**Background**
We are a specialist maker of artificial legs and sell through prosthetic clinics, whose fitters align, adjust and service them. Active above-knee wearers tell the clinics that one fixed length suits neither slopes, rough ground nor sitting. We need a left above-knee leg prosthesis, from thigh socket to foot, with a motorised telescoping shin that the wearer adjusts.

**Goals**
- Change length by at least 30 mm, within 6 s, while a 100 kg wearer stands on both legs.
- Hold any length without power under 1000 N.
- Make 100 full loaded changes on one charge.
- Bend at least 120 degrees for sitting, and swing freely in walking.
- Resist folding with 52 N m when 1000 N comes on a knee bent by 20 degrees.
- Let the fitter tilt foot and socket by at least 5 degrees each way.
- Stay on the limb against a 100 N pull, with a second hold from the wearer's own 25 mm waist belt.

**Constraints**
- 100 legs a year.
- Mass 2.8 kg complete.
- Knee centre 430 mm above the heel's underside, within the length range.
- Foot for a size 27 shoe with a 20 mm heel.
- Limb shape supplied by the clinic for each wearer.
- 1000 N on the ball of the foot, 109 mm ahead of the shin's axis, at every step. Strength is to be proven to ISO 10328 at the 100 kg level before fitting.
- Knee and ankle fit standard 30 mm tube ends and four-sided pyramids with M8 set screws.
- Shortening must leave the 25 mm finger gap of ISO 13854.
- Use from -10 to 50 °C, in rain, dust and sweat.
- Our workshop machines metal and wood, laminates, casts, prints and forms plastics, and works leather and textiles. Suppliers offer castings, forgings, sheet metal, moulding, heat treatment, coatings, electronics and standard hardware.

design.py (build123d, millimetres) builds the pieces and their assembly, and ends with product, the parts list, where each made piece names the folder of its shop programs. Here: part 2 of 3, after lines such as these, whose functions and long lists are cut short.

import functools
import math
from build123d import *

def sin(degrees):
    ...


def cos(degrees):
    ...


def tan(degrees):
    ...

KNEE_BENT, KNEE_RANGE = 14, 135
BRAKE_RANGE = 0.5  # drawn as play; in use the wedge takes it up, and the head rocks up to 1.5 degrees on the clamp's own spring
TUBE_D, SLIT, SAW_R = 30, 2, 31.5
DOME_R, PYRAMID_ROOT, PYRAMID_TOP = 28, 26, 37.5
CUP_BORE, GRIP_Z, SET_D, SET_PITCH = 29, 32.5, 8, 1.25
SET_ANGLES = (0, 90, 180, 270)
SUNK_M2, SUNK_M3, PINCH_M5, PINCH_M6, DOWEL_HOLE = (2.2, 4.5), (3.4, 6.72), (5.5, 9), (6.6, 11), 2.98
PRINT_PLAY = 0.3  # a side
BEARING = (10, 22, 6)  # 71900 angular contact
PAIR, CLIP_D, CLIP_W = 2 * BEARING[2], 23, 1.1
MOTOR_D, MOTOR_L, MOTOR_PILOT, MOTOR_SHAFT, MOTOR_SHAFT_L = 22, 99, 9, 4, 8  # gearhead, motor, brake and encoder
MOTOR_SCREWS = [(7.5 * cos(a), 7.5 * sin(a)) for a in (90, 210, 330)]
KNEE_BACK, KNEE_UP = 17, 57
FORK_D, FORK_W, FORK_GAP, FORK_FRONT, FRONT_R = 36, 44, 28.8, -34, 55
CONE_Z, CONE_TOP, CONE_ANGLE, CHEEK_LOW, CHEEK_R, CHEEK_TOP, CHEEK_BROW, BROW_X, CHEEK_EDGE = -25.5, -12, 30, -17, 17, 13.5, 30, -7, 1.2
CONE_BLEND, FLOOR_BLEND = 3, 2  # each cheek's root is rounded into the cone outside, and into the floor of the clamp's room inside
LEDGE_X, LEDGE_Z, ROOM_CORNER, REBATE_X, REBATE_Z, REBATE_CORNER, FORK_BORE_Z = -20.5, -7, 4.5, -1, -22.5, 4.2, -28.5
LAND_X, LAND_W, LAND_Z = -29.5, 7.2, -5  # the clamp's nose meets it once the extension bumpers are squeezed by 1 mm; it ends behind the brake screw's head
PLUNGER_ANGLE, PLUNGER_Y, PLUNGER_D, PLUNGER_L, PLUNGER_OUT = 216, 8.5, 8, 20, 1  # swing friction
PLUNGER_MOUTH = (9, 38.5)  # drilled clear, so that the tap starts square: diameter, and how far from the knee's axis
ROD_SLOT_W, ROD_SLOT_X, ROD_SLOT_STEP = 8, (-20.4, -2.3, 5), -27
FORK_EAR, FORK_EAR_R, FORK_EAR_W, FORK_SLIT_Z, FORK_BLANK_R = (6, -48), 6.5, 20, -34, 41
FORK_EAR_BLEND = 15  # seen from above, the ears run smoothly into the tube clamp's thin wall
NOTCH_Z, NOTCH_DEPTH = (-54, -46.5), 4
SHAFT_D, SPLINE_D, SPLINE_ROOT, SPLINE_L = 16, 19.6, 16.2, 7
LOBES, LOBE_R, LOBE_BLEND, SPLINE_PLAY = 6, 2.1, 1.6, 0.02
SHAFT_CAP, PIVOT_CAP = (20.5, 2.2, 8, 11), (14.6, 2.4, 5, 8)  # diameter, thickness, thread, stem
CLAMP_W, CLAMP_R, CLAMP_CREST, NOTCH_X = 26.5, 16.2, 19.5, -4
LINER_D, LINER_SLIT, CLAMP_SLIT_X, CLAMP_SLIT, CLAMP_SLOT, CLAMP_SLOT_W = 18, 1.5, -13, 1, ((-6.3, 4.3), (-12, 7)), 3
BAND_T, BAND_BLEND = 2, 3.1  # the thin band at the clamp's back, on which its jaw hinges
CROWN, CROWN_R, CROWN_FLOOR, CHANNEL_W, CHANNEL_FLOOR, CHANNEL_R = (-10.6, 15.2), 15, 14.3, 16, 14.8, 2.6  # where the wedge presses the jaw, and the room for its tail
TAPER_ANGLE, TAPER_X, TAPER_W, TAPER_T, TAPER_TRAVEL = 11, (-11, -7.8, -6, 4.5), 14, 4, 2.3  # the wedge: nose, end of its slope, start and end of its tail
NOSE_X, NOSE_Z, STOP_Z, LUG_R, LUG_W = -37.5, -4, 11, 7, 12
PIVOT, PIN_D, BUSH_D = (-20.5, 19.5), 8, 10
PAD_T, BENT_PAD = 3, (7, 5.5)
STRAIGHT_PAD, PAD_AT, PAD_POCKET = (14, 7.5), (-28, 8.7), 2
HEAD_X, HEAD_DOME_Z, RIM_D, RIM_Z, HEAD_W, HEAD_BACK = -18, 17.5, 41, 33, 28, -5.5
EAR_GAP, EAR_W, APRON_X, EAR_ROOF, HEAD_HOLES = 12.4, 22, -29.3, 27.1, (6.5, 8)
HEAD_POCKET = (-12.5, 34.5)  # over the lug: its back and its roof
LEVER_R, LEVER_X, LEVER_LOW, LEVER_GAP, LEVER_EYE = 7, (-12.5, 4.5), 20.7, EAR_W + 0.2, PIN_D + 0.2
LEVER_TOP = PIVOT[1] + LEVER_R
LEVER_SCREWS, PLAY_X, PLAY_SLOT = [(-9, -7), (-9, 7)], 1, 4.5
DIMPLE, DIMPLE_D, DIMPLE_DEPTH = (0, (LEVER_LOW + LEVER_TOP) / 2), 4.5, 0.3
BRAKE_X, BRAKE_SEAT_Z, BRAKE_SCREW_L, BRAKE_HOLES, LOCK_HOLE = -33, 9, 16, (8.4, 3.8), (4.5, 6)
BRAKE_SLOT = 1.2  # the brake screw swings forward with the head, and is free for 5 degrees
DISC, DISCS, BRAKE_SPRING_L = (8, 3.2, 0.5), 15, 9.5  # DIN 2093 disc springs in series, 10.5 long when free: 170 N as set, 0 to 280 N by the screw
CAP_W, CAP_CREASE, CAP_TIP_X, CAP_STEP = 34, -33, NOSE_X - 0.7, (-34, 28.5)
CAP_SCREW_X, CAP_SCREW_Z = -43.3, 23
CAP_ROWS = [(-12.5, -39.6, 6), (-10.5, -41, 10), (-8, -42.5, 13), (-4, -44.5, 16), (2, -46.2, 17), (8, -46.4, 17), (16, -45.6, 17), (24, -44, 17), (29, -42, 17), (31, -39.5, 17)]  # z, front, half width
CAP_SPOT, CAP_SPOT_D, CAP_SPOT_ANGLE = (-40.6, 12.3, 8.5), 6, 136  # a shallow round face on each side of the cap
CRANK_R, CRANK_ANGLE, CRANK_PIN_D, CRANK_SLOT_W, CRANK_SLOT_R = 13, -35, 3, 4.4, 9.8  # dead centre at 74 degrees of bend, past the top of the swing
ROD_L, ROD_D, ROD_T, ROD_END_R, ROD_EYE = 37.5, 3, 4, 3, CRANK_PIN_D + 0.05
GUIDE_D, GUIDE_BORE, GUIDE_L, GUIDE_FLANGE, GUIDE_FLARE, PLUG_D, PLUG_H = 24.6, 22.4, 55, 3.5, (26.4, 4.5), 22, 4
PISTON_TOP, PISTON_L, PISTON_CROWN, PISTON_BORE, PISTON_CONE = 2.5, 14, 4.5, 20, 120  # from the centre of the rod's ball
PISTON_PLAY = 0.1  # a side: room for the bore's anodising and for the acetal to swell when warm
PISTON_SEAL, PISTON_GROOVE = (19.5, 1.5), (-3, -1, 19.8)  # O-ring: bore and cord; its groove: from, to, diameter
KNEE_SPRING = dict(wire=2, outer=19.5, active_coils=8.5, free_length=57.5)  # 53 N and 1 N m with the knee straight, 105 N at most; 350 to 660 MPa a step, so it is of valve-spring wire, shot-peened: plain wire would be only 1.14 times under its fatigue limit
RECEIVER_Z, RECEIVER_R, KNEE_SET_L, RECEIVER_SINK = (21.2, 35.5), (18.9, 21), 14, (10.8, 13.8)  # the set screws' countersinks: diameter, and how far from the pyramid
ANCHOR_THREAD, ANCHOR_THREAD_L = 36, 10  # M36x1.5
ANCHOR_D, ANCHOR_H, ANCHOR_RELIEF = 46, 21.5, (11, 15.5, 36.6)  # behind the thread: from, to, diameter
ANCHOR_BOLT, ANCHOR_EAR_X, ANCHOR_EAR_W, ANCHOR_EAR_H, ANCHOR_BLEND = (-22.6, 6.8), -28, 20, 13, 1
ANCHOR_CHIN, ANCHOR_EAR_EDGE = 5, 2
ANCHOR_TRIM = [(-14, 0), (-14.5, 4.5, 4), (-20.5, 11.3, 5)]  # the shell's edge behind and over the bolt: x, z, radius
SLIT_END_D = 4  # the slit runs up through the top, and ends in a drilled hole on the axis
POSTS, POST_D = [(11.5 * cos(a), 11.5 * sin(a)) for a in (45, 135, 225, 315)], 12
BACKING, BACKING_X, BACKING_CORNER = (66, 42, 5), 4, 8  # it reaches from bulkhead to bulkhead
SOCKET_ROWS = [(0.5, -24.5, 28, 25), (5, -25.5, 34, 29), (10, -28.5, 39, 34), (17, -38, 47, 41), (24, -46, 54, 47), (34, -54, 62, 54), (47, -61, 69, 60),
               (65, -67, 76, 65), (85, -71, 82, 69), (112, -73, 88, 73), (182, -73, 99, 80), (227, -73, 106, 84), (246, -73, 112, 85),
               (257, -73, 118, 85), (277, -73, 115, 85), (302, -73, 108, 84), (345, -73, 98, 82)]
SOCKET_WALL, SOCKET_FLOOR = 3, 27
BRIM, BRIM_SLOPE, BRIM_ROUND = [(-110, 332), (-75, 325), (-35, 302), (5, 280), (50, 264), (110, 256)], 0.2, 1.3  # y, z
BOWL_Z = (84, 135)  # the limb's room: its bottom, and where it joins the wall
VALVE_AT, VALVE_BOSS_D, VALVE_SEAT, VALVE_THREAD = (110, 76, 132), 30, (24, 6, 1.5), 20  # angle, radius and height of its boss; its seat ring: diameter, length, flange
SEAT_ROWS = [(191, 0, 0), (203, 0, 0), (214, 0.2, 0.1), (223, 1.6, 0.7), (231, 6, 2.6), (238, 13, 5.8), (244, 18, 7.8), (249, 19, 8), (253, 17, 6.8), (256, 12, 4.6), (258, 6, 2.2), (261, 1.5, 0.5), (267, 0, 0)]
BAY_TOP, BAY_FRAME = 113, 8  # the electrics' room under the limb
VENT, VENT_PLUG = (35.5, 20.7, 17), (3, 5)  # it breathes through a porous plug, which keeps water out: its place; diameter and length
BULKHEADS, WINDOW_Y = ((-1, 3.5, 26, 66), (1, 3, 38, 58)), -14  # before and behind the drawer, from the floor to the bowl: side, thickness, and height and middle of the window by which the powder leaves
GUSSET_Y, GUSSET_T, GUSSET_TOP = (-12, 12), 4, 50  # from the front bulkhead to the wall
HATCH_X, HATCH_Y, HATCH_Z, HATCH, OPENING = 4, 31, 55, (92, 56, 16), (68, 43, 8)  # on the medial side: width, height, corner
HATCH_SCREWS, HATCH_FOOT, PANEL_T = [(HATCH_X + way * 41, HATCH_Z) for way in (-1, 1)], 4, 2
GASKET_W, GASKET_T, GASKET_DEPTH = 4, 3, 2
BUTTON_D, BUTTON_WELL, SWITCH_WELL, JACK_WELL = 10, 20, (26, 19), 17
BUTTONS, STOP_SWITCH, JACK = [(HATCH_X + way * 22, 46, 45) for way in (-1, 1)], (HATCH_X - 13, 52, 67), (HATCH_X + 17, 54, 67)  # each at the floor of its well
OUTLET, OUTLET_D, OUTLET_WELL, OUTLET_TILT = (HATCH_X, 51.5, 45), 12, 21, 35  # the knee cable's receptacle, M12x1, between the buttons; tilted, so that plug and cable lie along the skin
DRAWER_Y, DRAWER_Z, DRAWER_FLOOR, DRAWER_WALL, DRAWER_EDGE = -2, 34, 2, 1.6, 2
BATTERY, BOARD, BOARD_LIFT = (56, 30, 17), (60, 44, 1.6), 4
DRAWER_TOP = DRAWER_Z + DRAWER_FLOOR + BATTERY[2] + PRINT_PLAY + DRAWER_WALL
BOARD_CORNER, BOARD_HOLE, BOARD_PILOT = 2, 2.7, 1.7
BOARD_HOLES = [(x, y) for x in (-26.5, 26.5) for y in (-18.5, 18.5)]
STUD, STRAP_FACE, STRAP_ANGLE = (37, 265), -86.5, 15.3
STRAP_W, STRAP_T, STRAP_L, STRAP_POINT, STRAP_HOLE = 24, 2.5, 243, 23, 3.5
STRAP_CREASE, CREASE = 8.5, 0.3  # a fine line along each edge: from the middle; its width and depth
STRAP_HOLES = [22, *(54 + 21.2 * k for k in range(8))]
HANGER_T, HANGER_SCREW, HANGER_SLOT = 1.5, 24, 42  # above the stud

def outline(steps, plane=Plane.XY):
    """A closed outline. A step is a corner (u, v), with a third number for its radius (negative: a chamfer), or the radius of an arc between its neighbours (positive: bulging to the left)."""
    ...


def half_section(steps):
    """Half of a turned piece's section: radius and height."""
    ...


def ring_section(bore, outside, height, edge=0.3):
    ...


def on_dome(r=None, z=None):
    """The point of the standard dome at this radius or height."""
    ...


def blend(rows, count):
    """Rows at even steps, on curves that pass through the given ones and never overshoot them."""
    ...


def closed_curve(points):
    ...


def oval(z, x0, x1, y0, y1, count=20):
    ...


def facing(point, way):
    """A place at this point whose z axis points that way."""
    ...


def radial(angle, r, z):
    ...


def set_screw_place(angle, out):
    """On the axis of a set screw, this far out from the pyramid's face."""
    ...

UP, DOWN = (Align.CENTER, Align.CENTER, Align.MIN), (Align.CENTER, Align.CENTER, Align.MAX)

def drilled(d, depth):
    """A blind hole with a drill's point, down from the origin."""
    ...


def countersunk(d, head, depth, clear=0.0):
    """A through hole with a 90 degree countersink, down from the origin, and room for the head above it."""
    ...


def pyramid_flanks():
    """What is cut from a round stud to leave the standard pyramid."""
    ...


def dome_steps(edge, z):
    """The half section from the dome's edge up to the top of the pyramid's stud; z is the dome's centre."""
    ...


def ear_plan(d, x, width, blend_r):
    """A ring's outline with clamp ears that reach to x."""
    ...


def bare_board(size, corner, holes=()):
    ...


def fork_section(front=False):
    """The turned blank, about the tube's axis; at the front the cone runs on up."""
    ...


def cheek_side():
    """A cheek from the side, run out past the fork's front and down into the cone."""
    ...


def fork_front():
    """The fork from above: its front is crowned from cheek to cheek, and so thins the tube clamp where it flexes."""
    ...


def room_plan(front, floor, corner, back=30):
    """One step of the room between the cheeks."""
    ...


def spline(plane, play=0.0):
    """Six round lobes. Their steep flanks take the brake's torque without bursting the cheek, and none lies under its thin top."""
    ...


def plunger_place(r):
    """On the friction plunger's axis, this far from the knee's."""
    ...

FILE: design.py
def make_knee_fork():
    (x, z), tube = FORK_EAR, Pos(-KNEE_BACK, 0, 0)
    with BuildPart() as cheeks:
        extrude(cheek_side(), FORK_W / 2, both=True)
        chamfer([e for face in cheeks.faces().filter_by(Axis.Y) for e in face.edges()], CHEEK_EDGE)
        with Locations((0, 0, CONE_Z)):
            Box(100, 100, 40, align=DOWN)
        extrude(fork_front(), KNEE_UP + CHEEK_R, mode=Mode.INTERSECT)
    with BuildPart() as room:
        extrude(room_plan(LEDGE_X, CHEEK_LOW, ROOM_CORNER, REBATE_X + REBATE_CORNER), 50)
        fillet(room.faces().sort_by(Axis.Z)[0].edges().sort_by(Axis.X)[:-1], FLOOR_BLEND)
    with BuildPart() as fork:
        revolve(fork_section(front=True), Axis.Z)
        revolve(Rot(0, 0, -90) * fork_section(), Axis.Z, 180)
        with BuildSketch(Plane.XY.offset(-KNEE_UP)):
            Circle(45)
            add(ear_plan(FORK_D, x + FORK_EAR_R + KNEE_BACK, FORK_EAR_W, FORK_EAR_BLEND), mode=Mode.SUBTRACT)
        extrude(amount=KNEE_UP + z + FORK_EAR_R + 2, mode=Mode.SUBTRACT)
        add(tube * fork.part, mode=Mode.REPLACE)
        add(cheeks.part, mode=Mode.INTERSECT)
        extrude(outline([(x, z - FORK_EAR_R), (20, z - FORK_EAR_R), (20, z + FORK_EAR_R), (x, z + FORK_EAR_R), FORK_EAR_R, (x + FORK_EAR_R, z), FORK_EAR_R], Plane.XZ), FORK_EAR_W, both=True, mode=Mode.SUBTRACT)
        # Room for the brake clamp: floor, stop ledge, and the rebate for the flexion bumpers
        add(room.part, mode=Mode.SUBTRACT)
        for step in ((-45, LAND_Z, 1), (REBATE_X, REBATE_Z, REBATE_CORNER)):
            extrude(room_plan(*step), 50, mode=Mode.SUBTRACT)
        with BuildSketch(Plane.XY.offset(LEDGE_Z)):
            Rectangle(90, FORK_GAP, align=(Align.MAX, Align.CENTER))
            Rectangle(-LAND_X, LAND_W, align=(Align.MAX, Align.CENTER), mode=Mode.SUBTRACT)
        extrude(amount=LAND_Z - LEDGE_Z, mode=Mode.SUBTRACT)
        for back, floor in ((ROD_SLOT_X[1], FORK_BORE_Z - 1), (ROD_SLOT_X[2], ROD_SLOT_STEP)):
            with BuildSketch(Plane.XY.offset(floor)):
                with Locations(((ROD_SLOT_X[0] + back) / 2, 0)):
                    SlotOverall(back - ROD_SLOT_X[0], ROD_SLOT_W)
            extrude(amount=20, mode=Mode.SUBTRACT)
        extrude(spline(Plane.XZ), -FORK_W, mode=Mode.SUBTRACT)
        with Locations(plunger_place(CLAMP_R)):
            Cylinder(PLUNGER_D / 2, 35, align=UP, mode=Mode.SUBTRACT)
        with Locations(plunger_place(PLUNGER_MOUTH[1] + 10)):
            add(drilled(PLUNGER_MOUTH[0], 10), mode=Mode.SUBTRACT)
        with Locations(facing((0, 0, 0), (0, -1, 0))):
            Cylinder(SHAFT_D / 2, FORK_W, align=UP, mode=Mode.SUBTRACT)
        # Tube clamp: slit, pinch bolt, and the notch at which it flexes
        with Locations((-KNEE_BACK, 0, FORK_SLIT_Z)):
            Box(40, SLIT, 40, align=(Align.MIN, Align.CENTER, Align.MAX), mode=Mode.SUBTRACT)
        with Locations(facing((x, 0, z), (0, -1, 0))):
            Cylinder(PINCH_M6[0] / 2, FORK_EAR_W / 2, align=UP, mode=Mode.SUBTRACT)
            Cylinder(3, FORK_EAR_W, align=DOWN, mode=Mode.SUBTRACT)
        with Locations(facing((x, -FORK_EAR_W / 2, z), (0, -1, 0))):
            Cylinder(PINCH_M6[1] / 2, 20, align=UP, mode=Mode.SUBTRACT)
        with Locations((FORK_FRONT + NOTCH_DEPTH, 0, NOTCH_Z[0])):
            Box(10, FORK_D, NOTCH_Z[1] - NOTCH_Z[0], align=(Align.MAX, Align.CENTER, Align.MIN), mode=Mode.SUBTRACT)
    return fork.part


def turned_back(point, angle):
    """A point (x, z) after this much flexion about the knee's axis."""
    return (point[0] * cos(angle) + point[1] * sin(angle), point[1] * cos(angle) - point[0] * sin(angle))


CRANK = (CRANK_R * cos(CRANK_ANGLE), CRANK_R * sin(CRANK_ANGLE))
CRANK_SLOT_ANGLES = (CRANK_ANGLE, CRANK_ANGLE - 20)


def clamp_side():
    pad, lip, band = REBATE_X + PAD_T, CLAMP_SLIT_X + CLAMP_SLIT / 2, LINER_D / 2 + BAND_T
    heel_root, heel_tip = (turned_back((pad, -math.sqrt(r * r - pad * pad)), -KNEE_RANGE) for r in (band, CLAMP_CREST))
    throat = (-math.sqrt(CLAMP_R**2 - NOSE_Z**2), NOSE_Z, 3.5)
    x, z = CROWN[0] - CROWN_R * sin(TAPER_ANGLE), CROWN[1] - CROWN_R * cos(TAPER_ANGLE)
    crown = [(x + math.sqrt(CROWN_R**2 - (CROWN_FLOOR - z) ** 2), CROWN_FLOOR), -CROWN_R, (lip, z + math.sqrt(CROWN_R**2 - (lip - x) ** 2))]
    return [(NOSE_X, STOP_Z), (NOSE_X, NOSE_Z, -1), throat, -CLAMP_R, (CLAMP_R * cos(-60), CLAMP_R * sin(-60)), -CLAMP_R, (CLAMP_R, 0), (band, 0, BAND_BLEND), -band, (*heel_root, BAND_BLEND), heel_tip, -CLAMP_CREST,
            (NOTCH_X, math.sqrt(CLAMP_CREST**2 - NOTCH_X**2)), (NOTCH_X, CROWN_FLOOR, 1.6), *crown, (lip, STOP_Z - 0.5, 1.6), (APRON_X, STOP_Z - 0.5), (APRON_X - 1.5, STOP_Z)]


def lug_side():
    with BuildSketch(Plane.XZ) as lug:
        with Locations(PIVOT):
            Circle(LUG_R)
            Rectangle(2 * LUG_R, 12, align=(Align.CENTER, Align.MAX))
    return lug.sketch


# The brake: the pivot pin lifts one end of the slit ring while the wedge presses the other down, and so closes it on the shaft.
# The jaw hinges on a thin band, which sees 370 to 460 MPa at the full load and 280 at a step. As set it bites at 150 N, and at 230 N once the play has doubled; the screw moves that by 110 N down and 70 up.
# Under 1000 N it holds the 52 N m that are asked from a friction of 0.14 on; the dry sleeve has 0.35, and the shaft is never oiled.
# The wedge is 10.5 mm from the pin and passes 6.9 kN, up to 280 MPa in the lug, the jaw and the head's ears: so the clamp is of heat-treated steel, and the head of Ti-6Al-4V, which yields at 830.
def make_brake_clamp():
    with BuildPart() as clamp:
        extrude(outline(clamp_side(), Plane.XZ), CLAMP_W / 2, both=True)
        extrude(lug_side(), LUG_W / 2, both=True)
        with BuildSketch(Plane.XZ):
            Circle(LINER_D / 2)
            with Locations(PIVOT):
                Circle(PIN_D / 2)
            with Locations(CRANK):
                Circle(DOWEL_HOLE / 2)
            with Locations((CLAMP_SLIT_X, CLAMP_SLOT[1][1])):
                Rectangle(CLAMP_SLIT, 30, align=(Align.CENTER, Align.MIN))
            SlotCenterPoint((Vector(CLAMP_SLOT[0]) + Vector(CLAMP_SLOT[1])) / 2, CLAMP_SLOT[1], CLAMP_SLOT_W)
        extrude(amount=CLAMP_W, both=True, mode=Mode.SUBTRACT)
        y = CHANNEL_W / 2
        extrude(outline([(-y, CHANNEL_FLOOR, CHANNEL_R), (y, CHANNEL_FLOOR, CHANNEL_R), (y, 25), (-y, 25)], Plane.YZ.offset(NOTCH_X - 2)), 30, mode=Mode.SUBTRACT)
        with BuildSketch(Plane.XZ):  # slot for the extension rod
            for angle in CRANK_SLOT_ANGLES:
                with PolarLocations(CRANK_SLOT_R, 1, angle):
                    Rectangle(10, 30, align=(Align.MIN, Align.CENTER))
        extrude(amount=CRANK_SLOT_W / 2, both=True, mode=Mode.SUBTRACT)
        for width, length, top in ((BRAKE_HOLES[0], 10, BRAKE_SEAT_Z), (BRAKE_HOLES[1], BRAKE_SLOT, STOP_Z)):  # brake spring and its screw
            with BuildSketch(Plane.XY.offset(NOSE_Z)):
                with Locations((BRAKE_X - length / 2, 0)):
                    SlotCenterToCenter(length, width)
            extrude(amount=top - NOSE_Z, mode=Mode.SUBTRACT)
        with BuildSketch(Plane.XY.offset(NOSE_Z)):  # pockets for the extension bumpers
            with Locations(*((PAD_AT[0], way * PAD_AT[1]) for way in (-1, 1))):
                RectangleRounded(*(size + 0.1 for size in STRAIGHT_PAD), 2.1)
        extrude(amount=PAD_POCKET, mode=Mode.SUBTRACT)
        with Locations((PIVOT[0], 0, NOSE_Z)):  # screw that locks the pivot pin
            Cylinder(LOCK_HOLE[0] / 2, LOCK_HOLE[1] - NOSE_Z, align=UP, mode=Mode.SUBTRACT)
            Cylinder(2, PIVOT[1] - NOSE_Z, align=UP, mode=Mode.SUBTRACT)
    return clamp.part


LINER_L = FORK_GAP - 0.4  # its ends stand out, and carry the thrust washers


def liner_section():
    return ring_section(SHAFT_D, LINER_D - 0.03, LINER_L)


LINER_TURN = math.degrees(math.atan2(CLAMP_SLOT[0][1], CLAMP_SLOT[0][0]))


def make_brake_sleeve():
    with BuildPart() as sleeve:
        revolve(liner_section(), Axis.Z)
        Box(LINER_D, LINER_SLIT, 2 * LINER_L, align=(Align.MIN, Align.CENTER, Align.CENTER), mode=Mode.SUBTRACT)
    return sleeve.part


SHAFT_L, PIN_L, SHAFT_TAPPED, PIN_TAPPED = FORK_W + 0.2, HEAD_W + 0.4, 13.5, 10


def shaft_section(stock=0.0):
    r, end, bore, tapped = SHAFT_D / 2 - 0.015 + stock, SHAFT_L / 2, SHAFT_CAP[2] / 2, SHAFT_L / 2 - SHAFT_TAPPED
    return half_section([(bore, -end, -0.4), (r, -end, -0.6 - stock), (r, end - SPLINE_L), (SPLINE_D / 2, end - SPLINE_L, -0.6), (SPLINE_D / 2, end, -0.3), (bore, end, -0.4),
                         (bore, tapped), (3.4, tapped), (3.4, -tapped), (bore, -tapped)])


def make_knee_shaft():  # its spline takes the brake's torque: 270 MPa in the fork's cheek at 52 N m, 150 at a braked step
    with BuildPart() as shaft:
        revolve(shaft_section(), Axis.Z)
        extrude(spline(Plane.XY, SPLINE_PLAY), SHAFT_L, both=True, mode=Mode.INTERSECT)
    return shaft.part


def pin_section(stock=0.0):
    r, end, bore, tapped = PIN_D / 2 - 0.015 + stock, PIN_L / 2, PIVOT_CAP[2] / 2, PIN_L / 2 - PIN_TAPPED
    return half_section([(bore, -end, -0.3), (r, -end, -0.4 - stock), (r, end, -0.4 - stock), (bore, end, -0.3), (bore, tapped), (2.1, tapped), (2.1, -tapped), (bore, -tapped)])


def make_pivot_pin():
    with BuildPart() as pin:
        revolve(pin_section(), Axis.Z)
    return pin.part


SPANNER_D, SPANNER_DEPTH, SPANNER_INSET, CAP_RELIEF, CAP_DIMPLE = 2, 1.4, 2.7, 2, 1.8


def cap_neck(thread):
    return round(0.76 * thread, 1)


def cap_section(d, t, thread, stem):
    neck = cap_neck(thread) / 2
    return half_section([(0, -stem), (thread / 2, -stem, -thread / 10), (thread / 2, -CAP_RELIEF), (neck, -CAP_RELIEF), (neck, 0), (d / 2, 0), (d / 2, t - 0.8), (d / 2 - 1.4, t), (CAP_DIMPLE / 2, t), (0, t - CAP_DIMPLE / 2)])


def spanner_holes(d):
    return [(way * (d / 2 - SPANNER_INSET), 0) for way in (-1, 1)]


def spanner_cap(d, t, thread, stem):
    with BuildPart() as cap:
        revolve(cap_section(d, t, thread, stem), Axis.Z)
        with Locations(*((x, y, t) for x, y in spanner_holes(d))):
            Cylinder(SPANNER_D / 2, SPANNER_DEPTH, align=DOWN, mode=Mode.SUBTRACT)
    return cap.part


def make_shaft_cap():
    return spanner_cap(*SHAFT_CAP)


def make_pivot_cap():
    return spanner_cap(*PIVOT_CAP)


THRUST_D, THRUST_T = 25, 1


def make_thrust_washer():
    with BuildPart() as washer:
        with BuildSketch():
            Circle(THRUST_D / 2)
            Circle(LINER_D / 2 + 0.1, mode=Mode.SUBTRACT)
        extrude(amount=THRUST_T)
    return washer.part


BUSH_L = (EAR_W - EAR_GAP) / 2


def make_pivot_bush():
    with BuildPart() as bush:
        revolve(ring_section(PIN_D + 0.02, BUSH_D + 0.03, BUSH_L), Axis.Z)
    return bush.part


def head_section():
    return half_section([(0, STOP_Z), (RIM_D / 2, STOP_Z), *dome_steps(on_dome(RIM_D / 2), HEAD_DOME_Z)])


def head_side():
    x, z = PIVOT
    return outline([(-45, STOP_Z), (x + 7.5, STOP_Z, 8), (x + 7.5, LEVER_TOP), (HEAD_BACK, LEVER_TOP), (HEAD_BACK, RIM_Z + 2.3, 4), (10, RIM_Z + 2.3), (10, 70), (-45, 70)], Plane.XZ)


def lever_room():
    x, z = PIVOT
    return outline([(x - LEVER_R - 0.5, 0), (10, 0), (10, LEVER_TOP), (x - LEVER_R - 0.5, LEVER_TOP, 6)], Plane.XZ)


def make_knee_head():
    axis = Pos(HEAD_X, 0, 0)
    with BuildPart() as head:
        revolve(axis * head_section(), Axis((HEAD_X, 0, 0), (0, 0, 1)))
        add(Pos(HEAD_X, 0, HEAD_DOME_Z) * pyramid_flanks(), mode=Mode.SUBTRACT)
        extrude(head_side(), RIM_D, both=True, mode=Mode.INTERSECT)
        for way in (-1, 1):
            with Locations((HEAD_X, way * (HEAD_W / 2 + 10), RIM_Z)):
                Box(60, 20, 40, align=DOWN, mode=Mode.SUBTRACT)
            extrude(Pos(0, way * EAR_W / 2, 0) * lever_room(), 10, dir=(0, way, 0), mode=Mode.SUBTRACT)
        extrude(outline([(APRON_X, -EAR_GAP / 2, 2.2), (10, -EAR_GAP / 2), (10, EAR_GAP / 2), (APRON_X, EAR_GAP / 2, 2.2)], Plane.XY.offset(EAR_ROOF)), -30, mode=Mode.SUBTRACT)
        with BuildSketch(Plane.XY.offset(EAR_ROOF)):
            with Locations((APRON_X, 0)):
                RectangleRounded(HEAD_POCKET[0] - APRON_X, EAR_GAP - 2, 4.2, align=(Align.MIN, Align.CENTER))
        extrude(amount=HEAD_POCKET[1] - EAR_ROOF, mode=Mode.SUBTRACT)
        with Locations(facing((PIVOT[0], 0, PIVOT[1]), (0, 1, 0))):
            Cylinder(BUSH_D / 2, RIM_D, mode=Mode.SUBTRACT)
        with Locations(*(facing((x, y, LEVER_TOP), (0, 0, -1)) for x, y in LEVER_SCREWS), facing((BRAKE_X, 0, STOP_Z), (0, 0, -1))):
            Cylinder(1.5, HEAD_HOLES[0], align=DOWN, mode=Mode.SUBTRACT)
            add(drilled(2.5, HEAD_HOLES[1]), mode=Mode.SUBTRACT)
        with Locations(facing((APRON_X, 0, CAP_SCREW_Z), (1, 0, 0))):  # the knee cap's screw
            Cylinder(1.5, 20, align=DOWN, mode=Mode.SUBTRACT)
    return head.part


def lever_side():
    x, z = PIVOT
    chin = (x + LEVER_R * sin(32), z - LEVER_R * cos(32))
    return outline([(x, LEVER_TOP), -LEVER_R, (x - LEVER_R, z), -LEVER_R, chin, (-4.5, LEVER_LOW, 6), (LEVER_X[1], LEVER_LOW, 1), (LEVER_X[1], LEVER_TOP, 1.5)], Plane.XZ)


def make_brake_lever():
    with BuildPart() as lever:
        extrude(lever_side(), HEAD_W / 2, both=True)
        with Locations((LEVER_X[0], 0, 0)):
            Box(40, LEVER_GAP, 80, align=(Align.MAX, Align.CENTER, Align.CENTER), mode=Mode.SUBTRACT)
        with Locations((0, 0, LEVER_LOW)):
            Box(60, LEVER_GAP, 20, align=DOWN, mode=Mode.SUBTRACT)
        with Locations(facing((PIVOT[0], 0, PIVOT[1]), (0, 1, 0))):
            Cylinder(LEVER_EYE / 2, 2 * HEAD_W, mode=Mode.SUBTRACT)
        with Locations(*(facing((x, y, LEVER_LOW), (0, 0, -1)) for x, y in LEVER_SCREWS)):
            add(countersunk(*SUNK_M3, 10), mode=Mode.SUBTRACT)
        with Locations(*(facing((DIMPLE[0], way * HEAD_W / 2, DIMPLE[1]), (0, way, 0)) for way in (-1, 1))):
            Cylinder(DIMPLE_D / 2, DIMPLE_DEPTH, align=DOWN, mode=Mode.SUBTRACT)
        with BuildSketch():  # the play screw slides in it with the wedge
            with Locations((PLAY_X - TAPER_TRAVEL + 10, 0)):
                SlotCenterToCenter(20, PLAY_SLOT)
        extrude(amount=40, mode=Mode.SUBTRACT)
    return lever.part


def make_brake_wedge():  # its travel gives 0.45 mm at the jaw, 0.09 for the play and the rest for wear; locked by the play screw
    nose, heel, waist, tail = TAPER_X
    arm = (CROWN[0] - PIVOT[0]) * cos(TAPER_ANGLE) + (PIVOT[1] - CROWN[1]) * sin(TAPER_ANGLE)
    slope = [(x, CROWN[1] + arm * tan(BRAKE_RANGE) / cos(TAPER_ANGLE) - (x - CROWN[0]) * tan(TAPER_ANGLE)) for x in (nose, heel)]
    with BuildPart() as wedge:
        extrude(outline([(nose, LEVER_LOW), *slope, (waist, LEVER_LOW - TAPER_T, 3.2), (tail, LEVER_LOW - TAPER_T), (tail, LEVER_LOW)], Plane.XZ), TAPER_W / 2, both=True)
        with Locations((PLAY_X, 0, 0)):
            Cylinder(2, 40, align=UP, mode=Mode.SUBTRACT)
    return wedge.part


def cap_plan(z, front, half):
    """A level of the knee cap: a crowned face between two creases, and flat flanks behind them."""
    with BuildSketch(Plane.XY.offset(z)) as plan:
        with BuildLine():
            depth = CAP_CREASE - front
            Spline((CAP_CREASE, -half), (front + 0.22 * depth, -0.61 * half), (front, 0), (front + 0.22 * depth, 0.61 * half), (CAP_CREASE, half))
            Polyline((CAP_CREASE, half), (-20, half), (-20, -half), (CAP_CREASE, -half))
        make_face()
    return plan.sketch


def make_knee_cap():
    with BuildPart() as cap:
        loft([cap_plan(*row) for row in blend(CAP_ROWS, 14)])
        extrude(outline([(CAP_TIP_X, -20), (0, -20), (0, 40), (CAP_STEP[0] - 4, 40), CAP_STEP, (-26.5, CAP_STEP[1]), (-26.5, 27), -9.6, (-23.5, 11.5), -34, (-34.8, -3), (CAP_TIP_X, -4)], Plane.XZ), CAP_W, both=True, mode=Mode.SUBTRACT)
        with BuildSketch(Plane.XY.offset(STOP_Z)):  # seat on the head
            with Locations((HEAD_X, 0)):
                Circle(RIM_D / 2 + 0.05)
            Rectangle(100, HEAD_W + 0.3, mode=Mode.INTERSECT)
        extrude(amount=30, mode=Mode.SUBTRACT)
        with Locations((CAP_TIP_X, 0, STOP_Z + 0.4)):  # room for the clamp's nose and the fork's brow
            Box(30, HEAD_W + 0.3, STOP_Z - LEDGE_Z + 2, align=(Align.MIN, Align.CENTER, Align.MAX), mode=Mode.SUBTRACT)
        with Locations(facing((CAP_SCREW_X, 0, CAP_SCREW_Z), (-1, 0, 0))):
            add(countersunk(*SUNK_M3, 10, clear=3), mode=Mode.SUBTRACT)
        x, y, z = CAP_SPOT
        with Locations(*(facing((x, way * y, z), (cos(CAP_SPOT_ANGLE), way * sin(CAP_SPOT_ANGLE), 0)) for way in (-1, 1))):
            Cylinder(CAP_SPOT_D / 2, 3, align=UP, mode=Mode.SUBTRACT)
    return cap.part


def pad(size, thickness, corner):
    with BuildPart() as bumper:
        with BuildSketch():
            RectangleRounded(*size, corner)
        extrude(amount=thickness)
    return bumper.part


def make_extension_bumper():  # 90 Shore A; the two take 30 N m, and the fork's land the rest
    return pad(STRAIGHT_PAD, NOSE_Z + PAD_POCKET - LEDGE_Z, 2.1)


def make_flexion_bumper():
    return pad(BENT_PAD, PAD_T, 0.6)


def rod_section():
    eye, ball, r, nub = ROD_END_R, ROD_END_R - 0.05, ROD_D / 2, 1.2
    return half_section([(0, -ROD_L - ball), -ball, (ball, -ROD_L), -ball, (r, math.sqrt(ball**2 - r * r) - ROD_L, 1.6), (r, -math.sqrt(eye**2 - r * r), 1.6), -eye,
                         (nub, math.sqrt(eye**2 - nub**2)), (0, math.sqrt(eye**2 - nub**2))])

def make_extension_rod():  # its ball lies in the piston's cup, so it only pushes
    with BuildPart() as rod:
        revolve(rod_section(), Axis.Z)
        with Locations((0, ROD_T, 0), (0, -ROD_T, 0)):
            Box(4 * ROD_END_R, ROD_T, 4 * ROD_END_R, mode=Mode.SUBTRACT)
        with Locations(facing((0, 0, 0), (0, 1, 0))):
            Cylinder(ROD_EYE / 2, 2 * ROD_T, mode=Mode.SUBTRACT)
    return rod.part


PISTON_MOUTH = ROD_END_R + PISTON_TOP * tan(PISTON_CONE / 2)


def piston_section(cup=True):
    r, (low, high, groove) = GUIDE_BORE / 2 - PISTON_PLAY, PISTON_GROOVE
    top = [(0, -ROD_END_R), -ROD_END_R, (ROD_END_R, 0), (PISTON_MOUTH, PISTON_TOP)] if cup else [(0, PISTON_TOP)]
    return half_section([*top, (r, PISTON_TOP, -0.5), (r, high), (groove / 2, high), (groove / 2, low), (r, low),
                         (r, -PISTON_L, -0.3), (PISTON_BORE / 2, -PISTON_L, -0.3), (PISTON_BORE / 2, -PISTON_CROWN), (0, -PISTON_CROWN)])


def make_piston():  # its cone leads the rod's ball in, and its O-ring, in silicone grease, shuts spring and shin off from the open knee; 1.8 mm under the fork's floor with the knee straight
    with BuildPart() as piston:
        revolve(piston_section(), Axis.Z)
    return piston.part


GUIDE_THREAD_L = 7


def make_spring_guide():  # seats between the fork's floor and the tube end; M22x1 for the plug
    r, low = TUBE_D / 2 - 0.02, GUIDE_THREAD_L - GUIDE_L
    with BuildPart() as guide:
        revolve(half_section([(GUIDE_BORE / 2, -GUIDE_FLARE[1]), (GUIDE_FLARE[0] / 2, 0), (r, 0, -0.4), (r, -GUIDE_FLANGE), (GUIDE_D / 2, -GUIDE_FLANGE), (GUIDE_D / 2, -GUIDE_L, -0.3), (PLUG_D / 2, -GUIDE_L),
                              (PLUG_D / 2, low), (GUIDE_BORE / 2, low)]), Axis.Z)
    return guide.part


PLUG_BOSS_D, PLUG_BOSS, PLUG_HEX = 15, 3, 6.05


def plug_section():
    return half_section([(PLUG_HEX / 2 - 0.025, 0), (PLUG_D / 2, 0, -0.5), (PLUG_D / 2, PLUG_H, -0.5), (PLUG_BOSS_D / 2, PLUG_H), (PLUG_BOSS_D / 2, PLUG_H + PLUG_BOSS, -0.6), (PLUG_HEX / 2 - 0.025, PLUG_H + PLUG_BOSS)])


def make_spring_plug():  # sets the extension spring's preload, and is held by thread locker; its hexagon vents the piston into the dry shin
    with BuildPart() as plug:
        revolve(plug_section(), Axis.Z)
        with BuildSketch():
            RegularPolygon(PLUG_HEX / 2, 6, major_radius=False)
        extrude(amount=PLUG_H + PLUG_BOSS, mode=Mode.SUBTRACT)
    return plug.part


CRANK_NOW = turned_back(CRANK, KNEE_BENT)
PISTON_Z = CRANK_NOW[1] - math.sqrt(ROD_L**2 - (CRANK_NOW[0] + KNEE_BACK) ** 2)
SPRING_SEAT_Z = FORK_BORE_Z - GUIDE_L + PLUG_H
KNEE_SPRING["fitted_length"] = round(PISTON_Z - PISTON_CROWN - SPRING_SEAT_Z, 2)


def coil(wire, outer, fitted_length, **_):
    with BuildPart() as spring:
        Cylinder(outer / 2, fitted_length, align=UP)
        Cylinder(outer / 2 - wire, fitted_length, align=UP, mode=Mode.SUBTRACT)
    return spring.part


def make_extension_spring():
    return coil(**KNEE_SPRING)


# ---- Socket
RECEIVER_RELIEF, RECEIVER_NECK = 2.5, 33.8
POCKET_W, POCKET_R = 25.2, 7  # square round the pyramid, to leave the set screws 8 mm of thread


def receiver_section():
    (z0, z1), (r0, r1), r = RECEIVER_Z, RECEIVER_R, ANCHOR_THREAD / 2
    return half_section([on_dome(z=z0), (r0, z0), (r1, z1), (RECEIVER_NECK / 2, z1), (RECEIVER_NECK / 2, z1 + RECEIVER_RELIEF), (r, z1 + RECEIVER_RELIEF), (r, z1 + ANCHOR_THREAD_L, -1),
                         (CUP_BORE / 2, z1 + ANCHOR_THREAD_L, -0.4), (CUP_BORE / 2, z1), (POCKET_W / 2 - 0.2, z1), on_dome(POCKET_W / 2 - 0.2), DOME_R])


def make_receiver():  # past 3 degrees of alignment the fitter takes a longer set screw for the side that goes in
    with BuildPart() as receiver:
        revolve(receiver_section(), Axis.Z)
        with BuildSketch():
            RectangleRounded(POCKET_W, POCKET_W, POCKET_R)
        extrude(amount=RECEIVER_Z[1], mode=Mode.SUBTRACT)
        with Locations(*(set_screw_place(a, 0) for a in SET_ANGLES)):
            with Locations((0, 0, RECEIVER_SINK[1])):
                add(countersunk(SET_D, *RECEIVER_SINK, clear=3), mode=Mode.SUBTRACT)
    return receiver.part


def anchor_section():
    ear, r, (low, high, relief) = math.hypot(ANCHOR_EAR_X, ANCHOR_EAR_W / 2) + 0.4, ANCHOR_THREAD / 2, ANCHOR_RELIEF
    return half_section([(r, 0, -0.5), (ear, 0), (ear, ANCHOR_EAR_H), (ANCHOR_D / 2, ANCHOR_EAR_H, -ANCHOR_BLEND), (ANCHOR_D / 2, ANCHOR_H, -0.8),
                         (0, ANCHOR_H), (0, high), (relief / 2, high), (relief / 2, low), (r, low)])


def anchor_plan():
    with BuildSketch() as plan:
        add(ear_plan(ANCHOR_D, ANCHOR_EAR_X, ANCHOR_EAR_W, 4.5))
        fillet(plan.vertices().group_by(Axis.X)[0], ANCHOR_EAR_EDGE)
    return plan.sketch


def anchor_chin():
    """What is cut from the ears' lower corner, seen from the side."""
    x = ANCHOR_EAR_X
    return outline([(x - 1, 0), (x - 1, ANCHOR_CHIN), (x, ANCHOR_CHIN), -ANCHOR_CHIN, (x + ANCHOR_CHIN, 0)], Plane.XZ)


# The ring carries the top all round: 85 MPa at the toe load. 1 kN of the pinch bolt shuts the slit by 0.19, which takes up the thread's play.
def make_anchor():  # goes in from below, and the socket's floor bears on its top; no resin goes on its ring
    x, z = ANCHOR_BOLT
    with BuildPart() as anchor:
        extrude(anchor_plan(), ANCHOR_H)
        revolve(anchor_section(), Axis.Z, mode=Mode.INTERSECT)
        extrude(anchor_chin(), ANCHOR_EAR_W, both=True, mode=Mode.SUBTRACT)
        with Locations(*((u, v, ANCHOR_RELIEF[1]) for u, v in POSTS)):
            Cylinder(PINCH_M6[0] / 2, ANCHOR_H, align=UP, mode=Mode.SUBTRACT)
        with BuildSketch():
            Rectangle(ANCHOR_D, SLIT, align=(Align.MAX, Align.CENTER))
            Circle(SLIT_END_D / 2)
        extrude(amount=ANCHOR_H, mode=Mode.SUBTRACT)
        with Locations(facing((x, 0, z), (0, -1, 0))):
            Cylinder(PINCH_M5[0] / 2, ANCHOR_EAR_W / 2, align=UP, mode=Mode.SUBTRACT)
            Cylinder(2.5, ANCHOR_EAR_W, align=DOWN, mode=Mode.SUBTRACT)
        with Locations(facing((x, -ANCHOR_EAR_W / 2, z), (0, -1, 0))):
            Cylinder(PINCH_M5[1] / 2, 20, align=UP, mode=Mode.SUBTRACT)
    return anchor.part


POST_H = SOCKET_FLOOR - ANCHOR_H


def make_backing_plate():  # lies on the socket's floor, bedded in resin; its posts stand on the anchor, so the screws clamp metal only
    with BuildPart() as plate:
        with BuildSketch(), Locations((BACKING_X, 0)):
            RectangleRounded(*BACKING[:2], BACKING_CORNER)
        extrude(amount=BACKING[2])
        with Locations(*POSTS):
            Cylinder(POST_D / 2, POST_H, align=DOWN)
            Cylinder(3, 4 * BACKING[2], mode=Mode.SUBTRACT)
    return plate.part


@functools.cache
def socket_sides(z, wall):
    """Front x, back x and half width at this height, so far inside the skin."""
    rows = blend(SOCKET_ROWS, 200)
    below, above = next(pair for pair in zip(rows, rows[1:]) if pair[1][0] >= z - 1e-6)
    slopes = [(above[i] - below[i]) / (above[0] - below[0]) for i in (1, 2, 3)]
    return [at + slope * (z - below[0]) + inward * wall * math.hypot(1, slope) for at, slope, inward in zip(below[1:], slopes, (1, -1, -1))]


def socket_level(z, wall, back=0.0, medial=0.0):
    x0, x1, half = socket_sides(z, wall)
    angles = (90 + 18 * k for k in range(20))
    return closed_curve([Vector((x0 + x1) / 2 + (x1 - x0) / 2 * cos(a) - back * max(cos(a), 0) ** 2, half * sin(a) - medial * max(sin(a), 0) ** 2, z) for a in angles])


def bowl_levels(wall):
    """The rounded end of the limb's room, or with no wall its underside."""
    (bottom, rim), levels = BOWL_Z, []
    for angle in (5, 18, 32, 46, 60, 74, 90):
        x0, x1, half = socket_sides(rim - (rim - bottom) * cos(angle) / 2, wall)
        middle, a, b = (x0 + x1) / 2, (x1 - x0) / 2 * sin(angle), half * sin(angle)
        levels.append(oval(rim - (rim - bottom + SOCKET_WALL - wall) * cos(angle), middle - a, middle + a, -b, b))
    return levels


@functools.cache
def socket_skin():
    with BuildPart() as skin:
        loft([oval(z, x0, x1, -half, half) for z, x0, x1, half in blend(SOCKET_ROWS, 34)])
    return skin.part


@functools.cache
def socket_lining():
    """What lies inside the wall, at the height of the electrics."""
    with BuildPart() as lining:
        loft([socket_level(z, SOCKET_WALL) for z in (SOCKET_FLOOR + (BAY_TOP - SOCKET_FLOOR) * k / 10 for k in range(11))])
    return lining.part


def on_strap(up):
    """The point on the strap's seat that lies this far above the stud."""
    return (STUD[0] - up * sin(STRAP_ANGLE), STRAP_FACE, STUD[1] + up * cos(STRAP_ANGLE))


def hatch_plan(size, grown, y):
    """The hatch's or its opening's outline, grown all round, looking outward from this y."""
    with BuildSketch(Plane((HATCH_X, y, HATCH_Z), x_dir=(-1, 0, 0), z_dir=(0, 1, 0))) as plan:
        RectangleRounded(size[0] + 2 * grown, size[1] + 2 * grown, size[2] + grown)
    return plan.sketch


def on_hatch(x, y, z, tilt=0):
    return Pos(x, y, z) * Rot(-90 - tilt, 0, 0)


# Bulkheads and bowl close its lower end to a box: 15 MPa round the hatch at the toe load, 12 at a step.
# The print is sanded smooth, sealed airtight inside and out with a skin-safe epoxy, and lacquered in the skin's colour; each one is leak-tested at 20 kPa.
# Suction holds it on the limb: 100 N in swing are 6 kPa. The strap, buckled to the wearer's own belt, is the second hold.
@functools.cache
def make_socket():
    with BuildPart() as limb:
        wall = [(z, 0, 0) for z in (149, 163, 177)] + SEAT_ROWS + [(z, 0, 0) for z in range(277, SOCKET_ROWS[-1][0], 11)]
        loft([*bowl_levels(SOCKET_WALL), *(socket_level(z, SOCKET_WALL, back, medial) for z, back, medial in wall)])
    with BuildPart() as bay:
        add(socket_lining())
        loft(bowl_levels(0), mode=Mode.SUBTRACT)
        extrude(hatch_plan(HATCH, SOCKET_WALL, HATCH_Y - BAY_FRAME), 60, mode=Mode.SUBTRACT)
        with Locations(*(on_hatch(x, HATCH_Y, z) for x, z in HATCH_SCREWS)):
            Cylinder(4.5, 8, align=DOWN, mode=Mode.SUBTRACT)
        with Locations(radial(*VALVE_AT)):
            Cylinder(VALVE_BOSS_D / 2 + 1, 30, align=DOWN, mode=Mode.SUBTRACT)
        for way, thickness, height, middle in BULKHEADS:
            with BuildSketch(Plane.YZ.offset(HATCH_X + way * OPENING[0] / 2)):
                Rectangle(200, 3 * BAY_TOP)
                with Locations((WINDOW_Y, middle)):
                    SlotOverall(48, height, mode=Mode.SUBTRACT)
            extrude(amount=way * thickness, mode=Mode.SUBTRACT)
        with Locations(*((HATCH_X - OPENING[0] / 2, y, 0) for y in GUSSET_Y)):
            Box(60, GUSSET_T, GUSSET_TOP, align=(Align.MAX, Align.CENTER, Align.MIN), mode=Mode.SUBTRACT)
        extrude(hatch_plan(OPENING, 0, HATCH_Y - BAY_FRAME - 2), BAY_FRAME + 2)
        extrude(hatch_plan(OPENING, GASKET_W, HATCH_Y - GASKET_DEPTH), GASKET_DEPTH)
        extrude(hatch_plan(HATCH, PRINT_PLAY, HATCH_Y), 60)
        with Locations(*(on_hatch(x, HATCH_Y, z) for x, z in HATCH_SCREWS)):
            Cylinder(2, 6, align=DOWN)
    with BuildPart() as socket:
        add(socket_skin())
        for up, proud in ((0, 0), (HANGER_SCREW, STRAP_T)):
            with Locations(facing(Vector(on_strap(up)) - Vector(0, proud, 0), (0, -1, 0))):
                Cylinder(6, 5 + proud, align=DOWN)
        with Locations(radial(*VALVE_AT)):
            Cylinder(VALVE_BOSS_D / 2, 10, align=DOWN)
        add(limb.part, mode=Mode.SUBTRACT)
        with BuildSketch(Plane.YZ.offset(-120)):
            with BuildLine():
                edge = [(y, z - 135 * BRIM_SLOPE) for y, z in BRIM]
                Spline(edge)
                Polyline(edge[-1], (edge[-1][0], 400), (edge[0][0], 400), edge[0])
            make_face()
        extrude(amount=280, dir=(1, 0, BRIM_SLOPE), mode=Mode.SUBTRACT)
        fillet(socket.faces().filter_by(GeomType.EXTRUSION).sort_by(Axis.Z)[-1].edges(), BRIM_ROUND)
        add(bay.part, mode=Mode.SUBTRACT)
        Cylinder(ANCHOR_D / 2 + 0.15, ANCHOR_H, align=UP, mode=Mode.SUBTRACT)
        extrude(offset(anchor_plan(), 0.2, mode=Mode.PRIVATE), ANCHOR_EAR_H + ANCHOR_BLEND, mode=Mode.SUBTRACT)  # the ears lie half buried
        extrude(outline([*ANCHOR_TRIM, (-ANCHOR_D, ANCHOR_TRIM[-1][1]), (-ANCHOR_D, 0)], Plane.XZ), ANCHOR_D, both=True, mode=Mode.SUBTRACT)
        with Locations(facing((ANCHOR_BOLT[0], 0, ANCHOR_BOLT[1]), (0, -1, 0))):
            Cylinder(PINCH_M5[1] / 2 + 0.2, ANCHOR_D, align=UP, mode=Mode.SUBTRACT)
        with Locations(*((x, y, ANCHOR_H) for x, y in POSTS)):
            Cylinder(POST_D / 2 + 0.15, POST_H, align=UP, mode=Mode.SUBTRACT)
        with Locations((*VENT[:2], SOCKET_FLOOR)):
            Cylinder(VENT_PLUG[0] / 2, SOCKET_FLOOR, align=DOWN, mode=Mode.SUBTRACT)
        with Locations(radial(*VALVE_AT)):  # the donning sock is drawn out here before the valve goes in
            Cylinder(VALVE_SEAT[0] / 2 + 0.15, VALVE_SEAT[1] + 0.3, align=DOWN, mode=Mode.SUBTRACT)
            Cylinder(VALVE_THREAD / 2 + 0.5, 25, align=DOWN, mode=Mode.SUBTRACT)
        with Locations(*(facing(on_strap(up), (0, -1, 0)) for up in (0, HANGER_SCREW))):
            Cylinder(2.5, 20, mode=Mode.SUBTRACT)
    return socket.part


def make_hatch():  # flush with the socket; buttons and switch lie in wells, out of the other leg's reach, and its drawer takes battery and board
    wells = [*((at, Circle(BUTTON_WELL / 2), Circle(BUTTON_D / 2)) for at in BUTTONS), (JACK, Circle(JACK_WELL / 2), Circle(4.1)), (STOP_SWITCH, RectangleRounded(*SWITCH_WELL, 3), Rectangle(19.2, 13)),
             ((*OUTLET, OUTLET_TILT), Circle(OUTLET_WELL / 2), Circle(OUTLET_D / 2 + 0.15))]
    width, depth = BATTERY[0] + 2 * PRINT_PLAY, BATTERY[1] / 2 + PRINT_PLAY
    floor, back = DRAWER_Z + DRAWER_FLOOR, DRAWER_Y - BOARD[1] / 2
    with BuildPart() as hollow:
        extrude(hatch_plan(HATCH, -PANEL_T, HATCH_Y + PANEL_T), 60)
        add(socket_lining(), mode=Mode.INTERSECT)
        with Locations(*(on_hatch(x, HATCH_Y, z) for x, z in HATCH_SCREWS)):
            Cylinder(4.8, 40, align=UP, mode=Mode.SUBTRACT)
        for at, well, _ in wells:
            extrude(on_hatch(*at) * Pos(0, 0, -PANEL_T) * offset(well, 1.4, mode=Mode.PRIVATE), 30, mode=Mode.SUBTRACT)
    with BuildPart() as hatch:
        extrude(hatch_plan(HATCH, 0, HATCH_Y), 60)
        add(socket_skin(), mode=Mode.INTERSECT)
        add(hollow.part, mode=Mode.SUBTRACT)
        left, right = (HATCH_X + way * (width / 2 + DRAWER_WALL) for way in (-1, 1))
        extrude(outline([(left, DRAWER_Z, -DRAWER_EDGE), (right, DRAWER_Z, -DRAWER_EDGE), (right, DRAWER_TOP), (left, DRAWER_TOP)], Plane.XZ.offset(-HATCH_Y)), HATCH_Y - back, dir=(0, -1, 0))
        with Locations((HATCH_X, DRAWER_Y + depth, floor)):  # the battery's pocket, and the room behind the switches
            Box(width, BOARD[1], BATTERY[2] + PRINT_PLAY, align=(Align.CENTER, Align.MAX, Align.MIN), mode=Mode.SUBTRACT)
        with Locations((HATCH_X, DRAWER_Y + BOARD[1] / 2, floor)):
            Box(width, HATCH_Y + PANEL_T - DRAWER_Y - BOARD[1] / 2, HATCH_Z + OPENING[1] / 2 - floor, align=(Align.CENTER, Align.MIN, Align.MIN), mode=Mode.SUBTRACT)
        with Locations((HATCH_X, DRAWER_Y + depth + DRAWER_WALL, floor)):
            Box(width - 12, BOARD[1] / 2 - depth, DRAWER_TOP - floor, align=(Align.CENTER, Align.MIN, Align.MIN), mode=Mode.SUBTRACT)
        with Locations(*((HATCH_X + way * 6.5, back, DRAWER_Z) for way in (-1, 1))):  # the battery's catch, on a tongue of the floor
            Box(1, BOARD[1] / 2 + 4, DRAWER_FLOOR, align=(Align.CENTER, Align.MIN, Align.MIN), mode=Mode.SUBTRACT)
        extrude(outline([(back, floor), (DRAWER_Y - depth, floor), (DRAWER_Y - depth, floor + 1), (DRAWER_Y - depth - 1.5, floor + 1)], Plane.YZ.offset(HATCH_X)), 6, both=True)
        with Locations(*((HATCH_X + x, DRAWER_Y + y, DRAWER_TOP) for x, y in BOARD_HOLES)):
            Cylinder(2.5, BOARD_LIFT, align=UP)
            Cylinder(BOARD_PILOT / 2, 2 * BOARD_LIFT, mode=Mode.SUBTRACT)
        for at, well, hole in wells:
            extrude(on_hatch(*at) * well, 30, mode=Mode.SUBTRACT)
            extrude(on_hatch(*at) * hole, -PANEL_T, mode=Mode.SUBTRACT)
        with Locations(*(on_hatch(x, HATCH_Y + HATCH_FOOT, z) for x, z in HATCH_SCREWS)):
            Cylinder(3.1, 40, align=UP, mode=Mode.SUBTRACT)
            Cylinder(1.8, HATCH_FOOT, align=DOWN, mode=Mode.SUBTRACT)
    return hatch.part


def make_hatch_gasket():  # closed-cell, squeezed by a third
    with BuildPart() as gasket:
        with BuildSketch():
            for grown, mode in ((GASKET_W - PRINT_PLAY, Mode.ADD), (PRINT_PLAY, Mode.SUBTRACT)):
                RectangleRounded(OPENING[0] + 2 * grown, OPENING[1] + 2 * grown, OPENING[2] + grown, mode=mode)
        extrude(amount=GASKET_T)
    return gasket.part


def make_control_board():
    return bare_board(BOARD, BOARD_CORNER, BOARD_HOLES)


def make_strap():
    w = STRAP_W / 2
    with BuildPart() as strap:
        with BuildSketch():
            add(outline([(-w, 2), (-w, STRAP_POINT - STRAP_L), (0, -STRAP_L - 1.5, 1.5), (w, STRAP_POINT - STRAP_L), (w, 2), (w - 5, 9), (5 - w, 9)]))
            with Locations(*((0, -down) for down in STRAP_HOLES)):
                Circle(STRAP_HOLE / 2, mode=Mode.SUBTRACT)
            Circle(2.25, mode=Mode.SUBTRACT)
        extrude(amount=STRAP_T)
        with Locations(*((way * STRAP_CREASE, 0, STRAP_T) for way in (-1, 1))):
            Box(CREASE, STRAP_L - STRAP_POINT, CREASE, align=(Align.CENTER, Align.MAX, Align.MAX), mode=Mode.SUBTRACT)
    return strap.part


def make_hanger():  # the slot takes the 25 mm waist belt's tab
    with BuildPart() as hanger:
        with BuildSketch():
            add(outline([(-6.2, -2), -6.5, (0, -6.5), -6.5, (6.2, -2), (18, HANGER_SLOT - 8, 6), (18, HANGER_SLOT + 7, 5), (-18, HANGER_SLOT + 7, 5), (-18, HANGER_SLOT - 8, 6)]))
            with Locations((0, 0), (0, HANGER_SCREW)):
                Circle(2.25, mode=Mode.SUBTRACT)
            with Locations((0, HANGER_SLOT)):
                SlotOverall(27, 4, mode=Mode.SUBTRACT)
        extrude(amount=HANGER_T)
    return hanger.part


STUD_STEM, STUD_RELIEF, STUD_FLANGE, STUD_NECK, STUD_BALL, STUD_BALL_Z = 9, (1.4, 3), (9, 1.2), 4.2, 7, 6.5


def make_strap_stud():
    r, neck, (relief, core), (flange, t) = STUD_BALL / 2, STUD_NECK / 2, STUD_RELIEF, STUD_FLANGE
    with BuildPart() as stud:
        revolve(half_section([(0, -STUD_STEM), (2, -STUD_STEM, -0.5), (2, -relief), (core / 2, -relief), (core / 2, 0), (flange / 2, 0), (flange / 2, t, -0.4), (neck, t, 0.5),
                              (neck, STUD_BALL_Z - math.sqrt(r * r - neck * neck), 0.6), -r, (r, STUD_BALL_Z), -r, (0, STUD_BALL_Z + r)]), Axis.Z)
    return stud.part


# ---- Bought parts
HEADS = {2: (3.8, 2, 1.5), 3: (5.5, 3, 2.5), 5: (8.5, 5, 4), 6: (10, 6, 5), 10: (16, 10, 8)}  # ISO 4762: head, height, key


def socketed(steps, top, key, depth):
    with BuildPart() as screw:
        revolve(half_section(steps), Axis.Z)
        with BuildSketch(Plane.XY.offset(top)):
            RegularPolygon(key / 2, 6, major_radius=False)
        extrude(amount=-depth, mode=Mode.SUBTRACT)
    return screw.part


def shank(d, length):
    return [(0, -length), (d / 2, -length, -min(0.12 * d, 0.6))]


def cap_screw(d, length):
    head, height, key = HEADS[d]
    return socketed([*shank(d, length), (d / 2, 0), (head / 2, 0), (head / 2, height, -head / 20), (0, height)], height, key, 0.55 * height)


def button_screw(d, length):
    return socketed([*shank(d, length), (d / 2, 0), (0.95 * d, 0), (0.95 * d, 0.08 * d), -1.1 * d, (0.38 * d, 0.55 * d), (0, 0.55 * d)], 0.55 * d, 0.6 * d, 0.35 * d)


def countersunk_screw(d, length):
    return socketed([*shank(d, length), (d / 2, -0.62 * d), (1.12 * d, 0), (0, 0)], 0, 0.63 * d, 0.44 * d)


def set_screw(d, length):
    return socketed([*shank(d, length), (d / 2, 0, -d / 16), (0, 0)], 0, d / 2, min(0.39 * length, 0.7 * d))


def hexagon_screw(d, length, af, height):
    with BuildPart() as screw:
        revolve(half_section([*shank(d, length), (d / 2, 0), (0, 0)]), Axis.Z)
        with BuildSketch():
            RegularPolygon(af / 2, 6, major_radius=False)
        extrude(amount=height)
    return screw.part


def crossed(steps, top, size):
    with BuildPart() as screw:
        revolve(half_section(steps), Axis.Z)
        with Locations((0, 0, top)):
            Box(size, size / 5, size / 3, align=DOWN, mode=Mode.SUBTRACT)
            Box(size / 5, size, size / 3, align=DOWN, mode=Mode.SUBTRACT)
    return screw.part


def wood_screw(d, length):
    return crossed([(0, -length), (0.2, -length), (d / 2, 1.2 * d - length), (d / 2, -d / 2), (d, 0), (0, 0)], 0, d)


def tapping_screw(d, length):
    return crossed([(0, -length), (0.3, -length), (d / 2, 0.8 * d - length), (d / 2, 0), (0.95 * d, 0), (0.95 * d, 0.83 * d, 0.35 * d), (0, 0.83 * d)], 0.83 * d, d)


def ring(bore, outside, z0, z1):
    with BuildPart() as part:
        revolve(half_section([(bore / 2, z0), (outside / 2, z0), (outside / 2, z1), (bore / 2, z1)]), Axis.Z)
    return part.part


def o_ring(bore, cord):
    with BuildPart() as seal:
        Torus((bore + cord) / 2, cord / 2)
    return seal.part


def disc_springs():
    (outside, bore, _), pitch = DISC, BRAKE_SPRING_L / DISCS
    rims = [(outside / 2 - 0.5 * (k % 2 == 0), k * pitch) for k in range(DISCS + 1)]
    with BuildPart() as stack:
        revolve(half_section([(bore / 2, 0), *rims, (bore / 2, BRAKE_SPRING_L)]), Axis.Z)
    return stack.part


def thread_insert(d, length):
    return ring(d, d + 1, -length, 0)


def dowel(d, length):
    with BuildPart() as pin:
        revolve(half_section([(0, 0), (d / 2, 0, -0.3), (d / 2, length, -0.3), (0, length)]), Axis.Z)
    return pin.part


def lock_nut():
    with BuildPart() as nut:
        revolve(half_section([(5, 0), (8, 0), (9.3, 1), (9.3, 4), (8, 5), (5, 5)]), Axis.Z)
        with BuildSketch():
            RegularPolygon(8, 6, major_radius=False)
        extrude(amount=5, mode=Mode.INTERSECT)
    return nut.part


def bearing_outer_ring():
    _, outside, width = BEARING
    with BuildPart() as outer:
        revolve(half_section([(7.1, 0.4), (9.5, 0.4), (9.5, 0), (outside / 2, 0, -0.3), (outside / 2, width, -0.3), (9.5, width), (9.5, width - 0.4), (7.1, width - 0.4)]), Axis.Z)
    return outer.part


def circlip():
    with BuildPart() as clip:
        with BuildSketch():
            Circle(CLIP_D / 2)
            with Locations((0.5, 0)):
                Circle(9.2, mode=Mode.SUBTRACT)
            Rectangle(20, 5, align=(Align.MIN, Align.CENTER), mode=Mode.SUBTRACT)
        extrude(amount=1)
    return clip.part


def gearmotor():
    r, gearhead, motor_end = MOTOR_D / 2, 32, 79
    with BuildPart() as motor:
        revolve(half_section([(2.05, -2), (MOTOR_PILOT / 2 - 0.01, -2, -0.3), (MOTOR_PILOT / 2 - 0.01, 0), (r, 0, -0.3), (r, gearhead - 0.4), (r - 0.4, gearhead), (r, gearhead + 0.4), (r, motor_end),
                              (r - 1, motor_end), (r - 1, MOTOR_L, -0.5), (0, MOTOR_L), (0, 6.1), (2.05, 6.1)]), Axis.Z)
        with Locations(*MOTOR_SCREWS):
            Cylinder(1, 4.5, align=UP, mode=Mode.SUBTRACT)
    return motor.part


def gearmotor_shaft():
    with BuildPart() as shaft:
        revolve(half_section([(0, -MOTOR_SHAFT_L), (MOTOR_SHAFT / 2 - 0.005, -MOTOR_SHAFT_L, -0.3), (MOTOR_SHAFT / 2 - 0.005, 6), (0, 6)]), Axis.Z)
        with Locations((0, -1.5, -2.5)):
            Box(5, 2, 10, align=(Align.CENTER, Align.MAX, Align.MAX), mode=Mode.SUBTRACT)
    return shaft.part


def friction_plunger():
    top, r = PLUNGER_OUT + PLUNGER_L, PLUNGER_D / 2
    return socketed([(0, 0), (0.8, 0), (1.75, 0.5), (1.75, PLUNGER_OUT), (r, PLUNGER_OUT, -0.6), (r, top, -0.5), (0, top)], top, 4, 3)


def jack_cap():
    with BuildPart() as cap:
        revolve(half_section([(1.4, -2), (3.25, -2, -0.6), (3.25, 2), (6, 2), (6, 4.5, 1), (0, 4.5), (0, 1), (1.4, 1)]), Axis.Z)
    return cap.part


def block(size, edge):
    with BuildPart() as part:
        Box(*size, align=UP)
        fillet(part.edges().filter_by(Axis.Z), edge)
    return part.part


def push_button():
    with BuildPart() as button:
        r = BUTTON_D / 2 - 0.05
        revolve(half_section([(0, -14), (r, -14, -0.5), (r, -PANEL_T - 2.5), (r + 0.45, -PANEL_T - 0.1), (r, -PANEL_T - 0.1), (r, 0), (6.3, 0), (6.3, 1.8, -0.8), (4, 1.8), (4, 3.5, 1), (0, 3.5)]), Axis.Z)
        with Locations((-2.2, 0, -14), (2.2, 0, -14)):
            Box(1.6, 0.6, 5, align=DOWN)
    return button.part


def rocker_switch():
    with BuildPart() as switch:
        Box(19, 12.7, 11, align=DOWN)
        Box(21, 15, 2, align=UP)
        extrude(outline([(-8.3, 2), (8.3, 2), (8.3, 5.1), (0, 3.4), (-8.3, 3.1)], Plane.XZ), 5, both=True)
        with Locations((-3.5, 0, -11), (3.5, 0, -11)):
            Box(0.8, 4.8, 6.1, align=DOWN)
    return switch.part


def charging_jack():
    with BuildPart() as jack:
        revolve(half_section([(0, -13), (3.25, -13), (3.25, -8), (4, -8), (4, 0), (5, 0), (5, 2), (2.85, 2), (2.85, -7), (1, -7), (1, 0), (0, 0)]), Axis.Z)
    return jack.part


def valve_seat():
    (d, length, flange), bore = VALVE_SEAT, VALVE_THREAD / 2
    with BuildPart() as seat:
        revolve(half_section([(bore, -length), (d / 2, -length, -0.4), (d / 2, 0), (VALVE_BOSS_D / 2 - 0.5, 0), (VALVE_BOSS_D / 2 - 0.5, flange, -0.5), (bore, flange)]), Axis.Z)
    return seat.part


def suction_valve():
    (d, length, flange), r = VALVE_SEAT, VALVE_THREAD / 2
    with BuildPart() as valve:
        revolve(half_section([(0, -length), (r, -length, -0.6), (r, flange), (d / 2 + 1.5, flange), (d / 2 + 1.5, flange + 4, 1.5), (5, flange + 4), (5, flange + 5.5, 1), (0, flange + 5.5)]), Axis.Z)
    return valve.part


NOSE_R, NOSE_IN, LATCH = 4.5, -4, (-1, 1.5, 0.35)  # the plug's nose, and its latches: their tip, their catch, their height
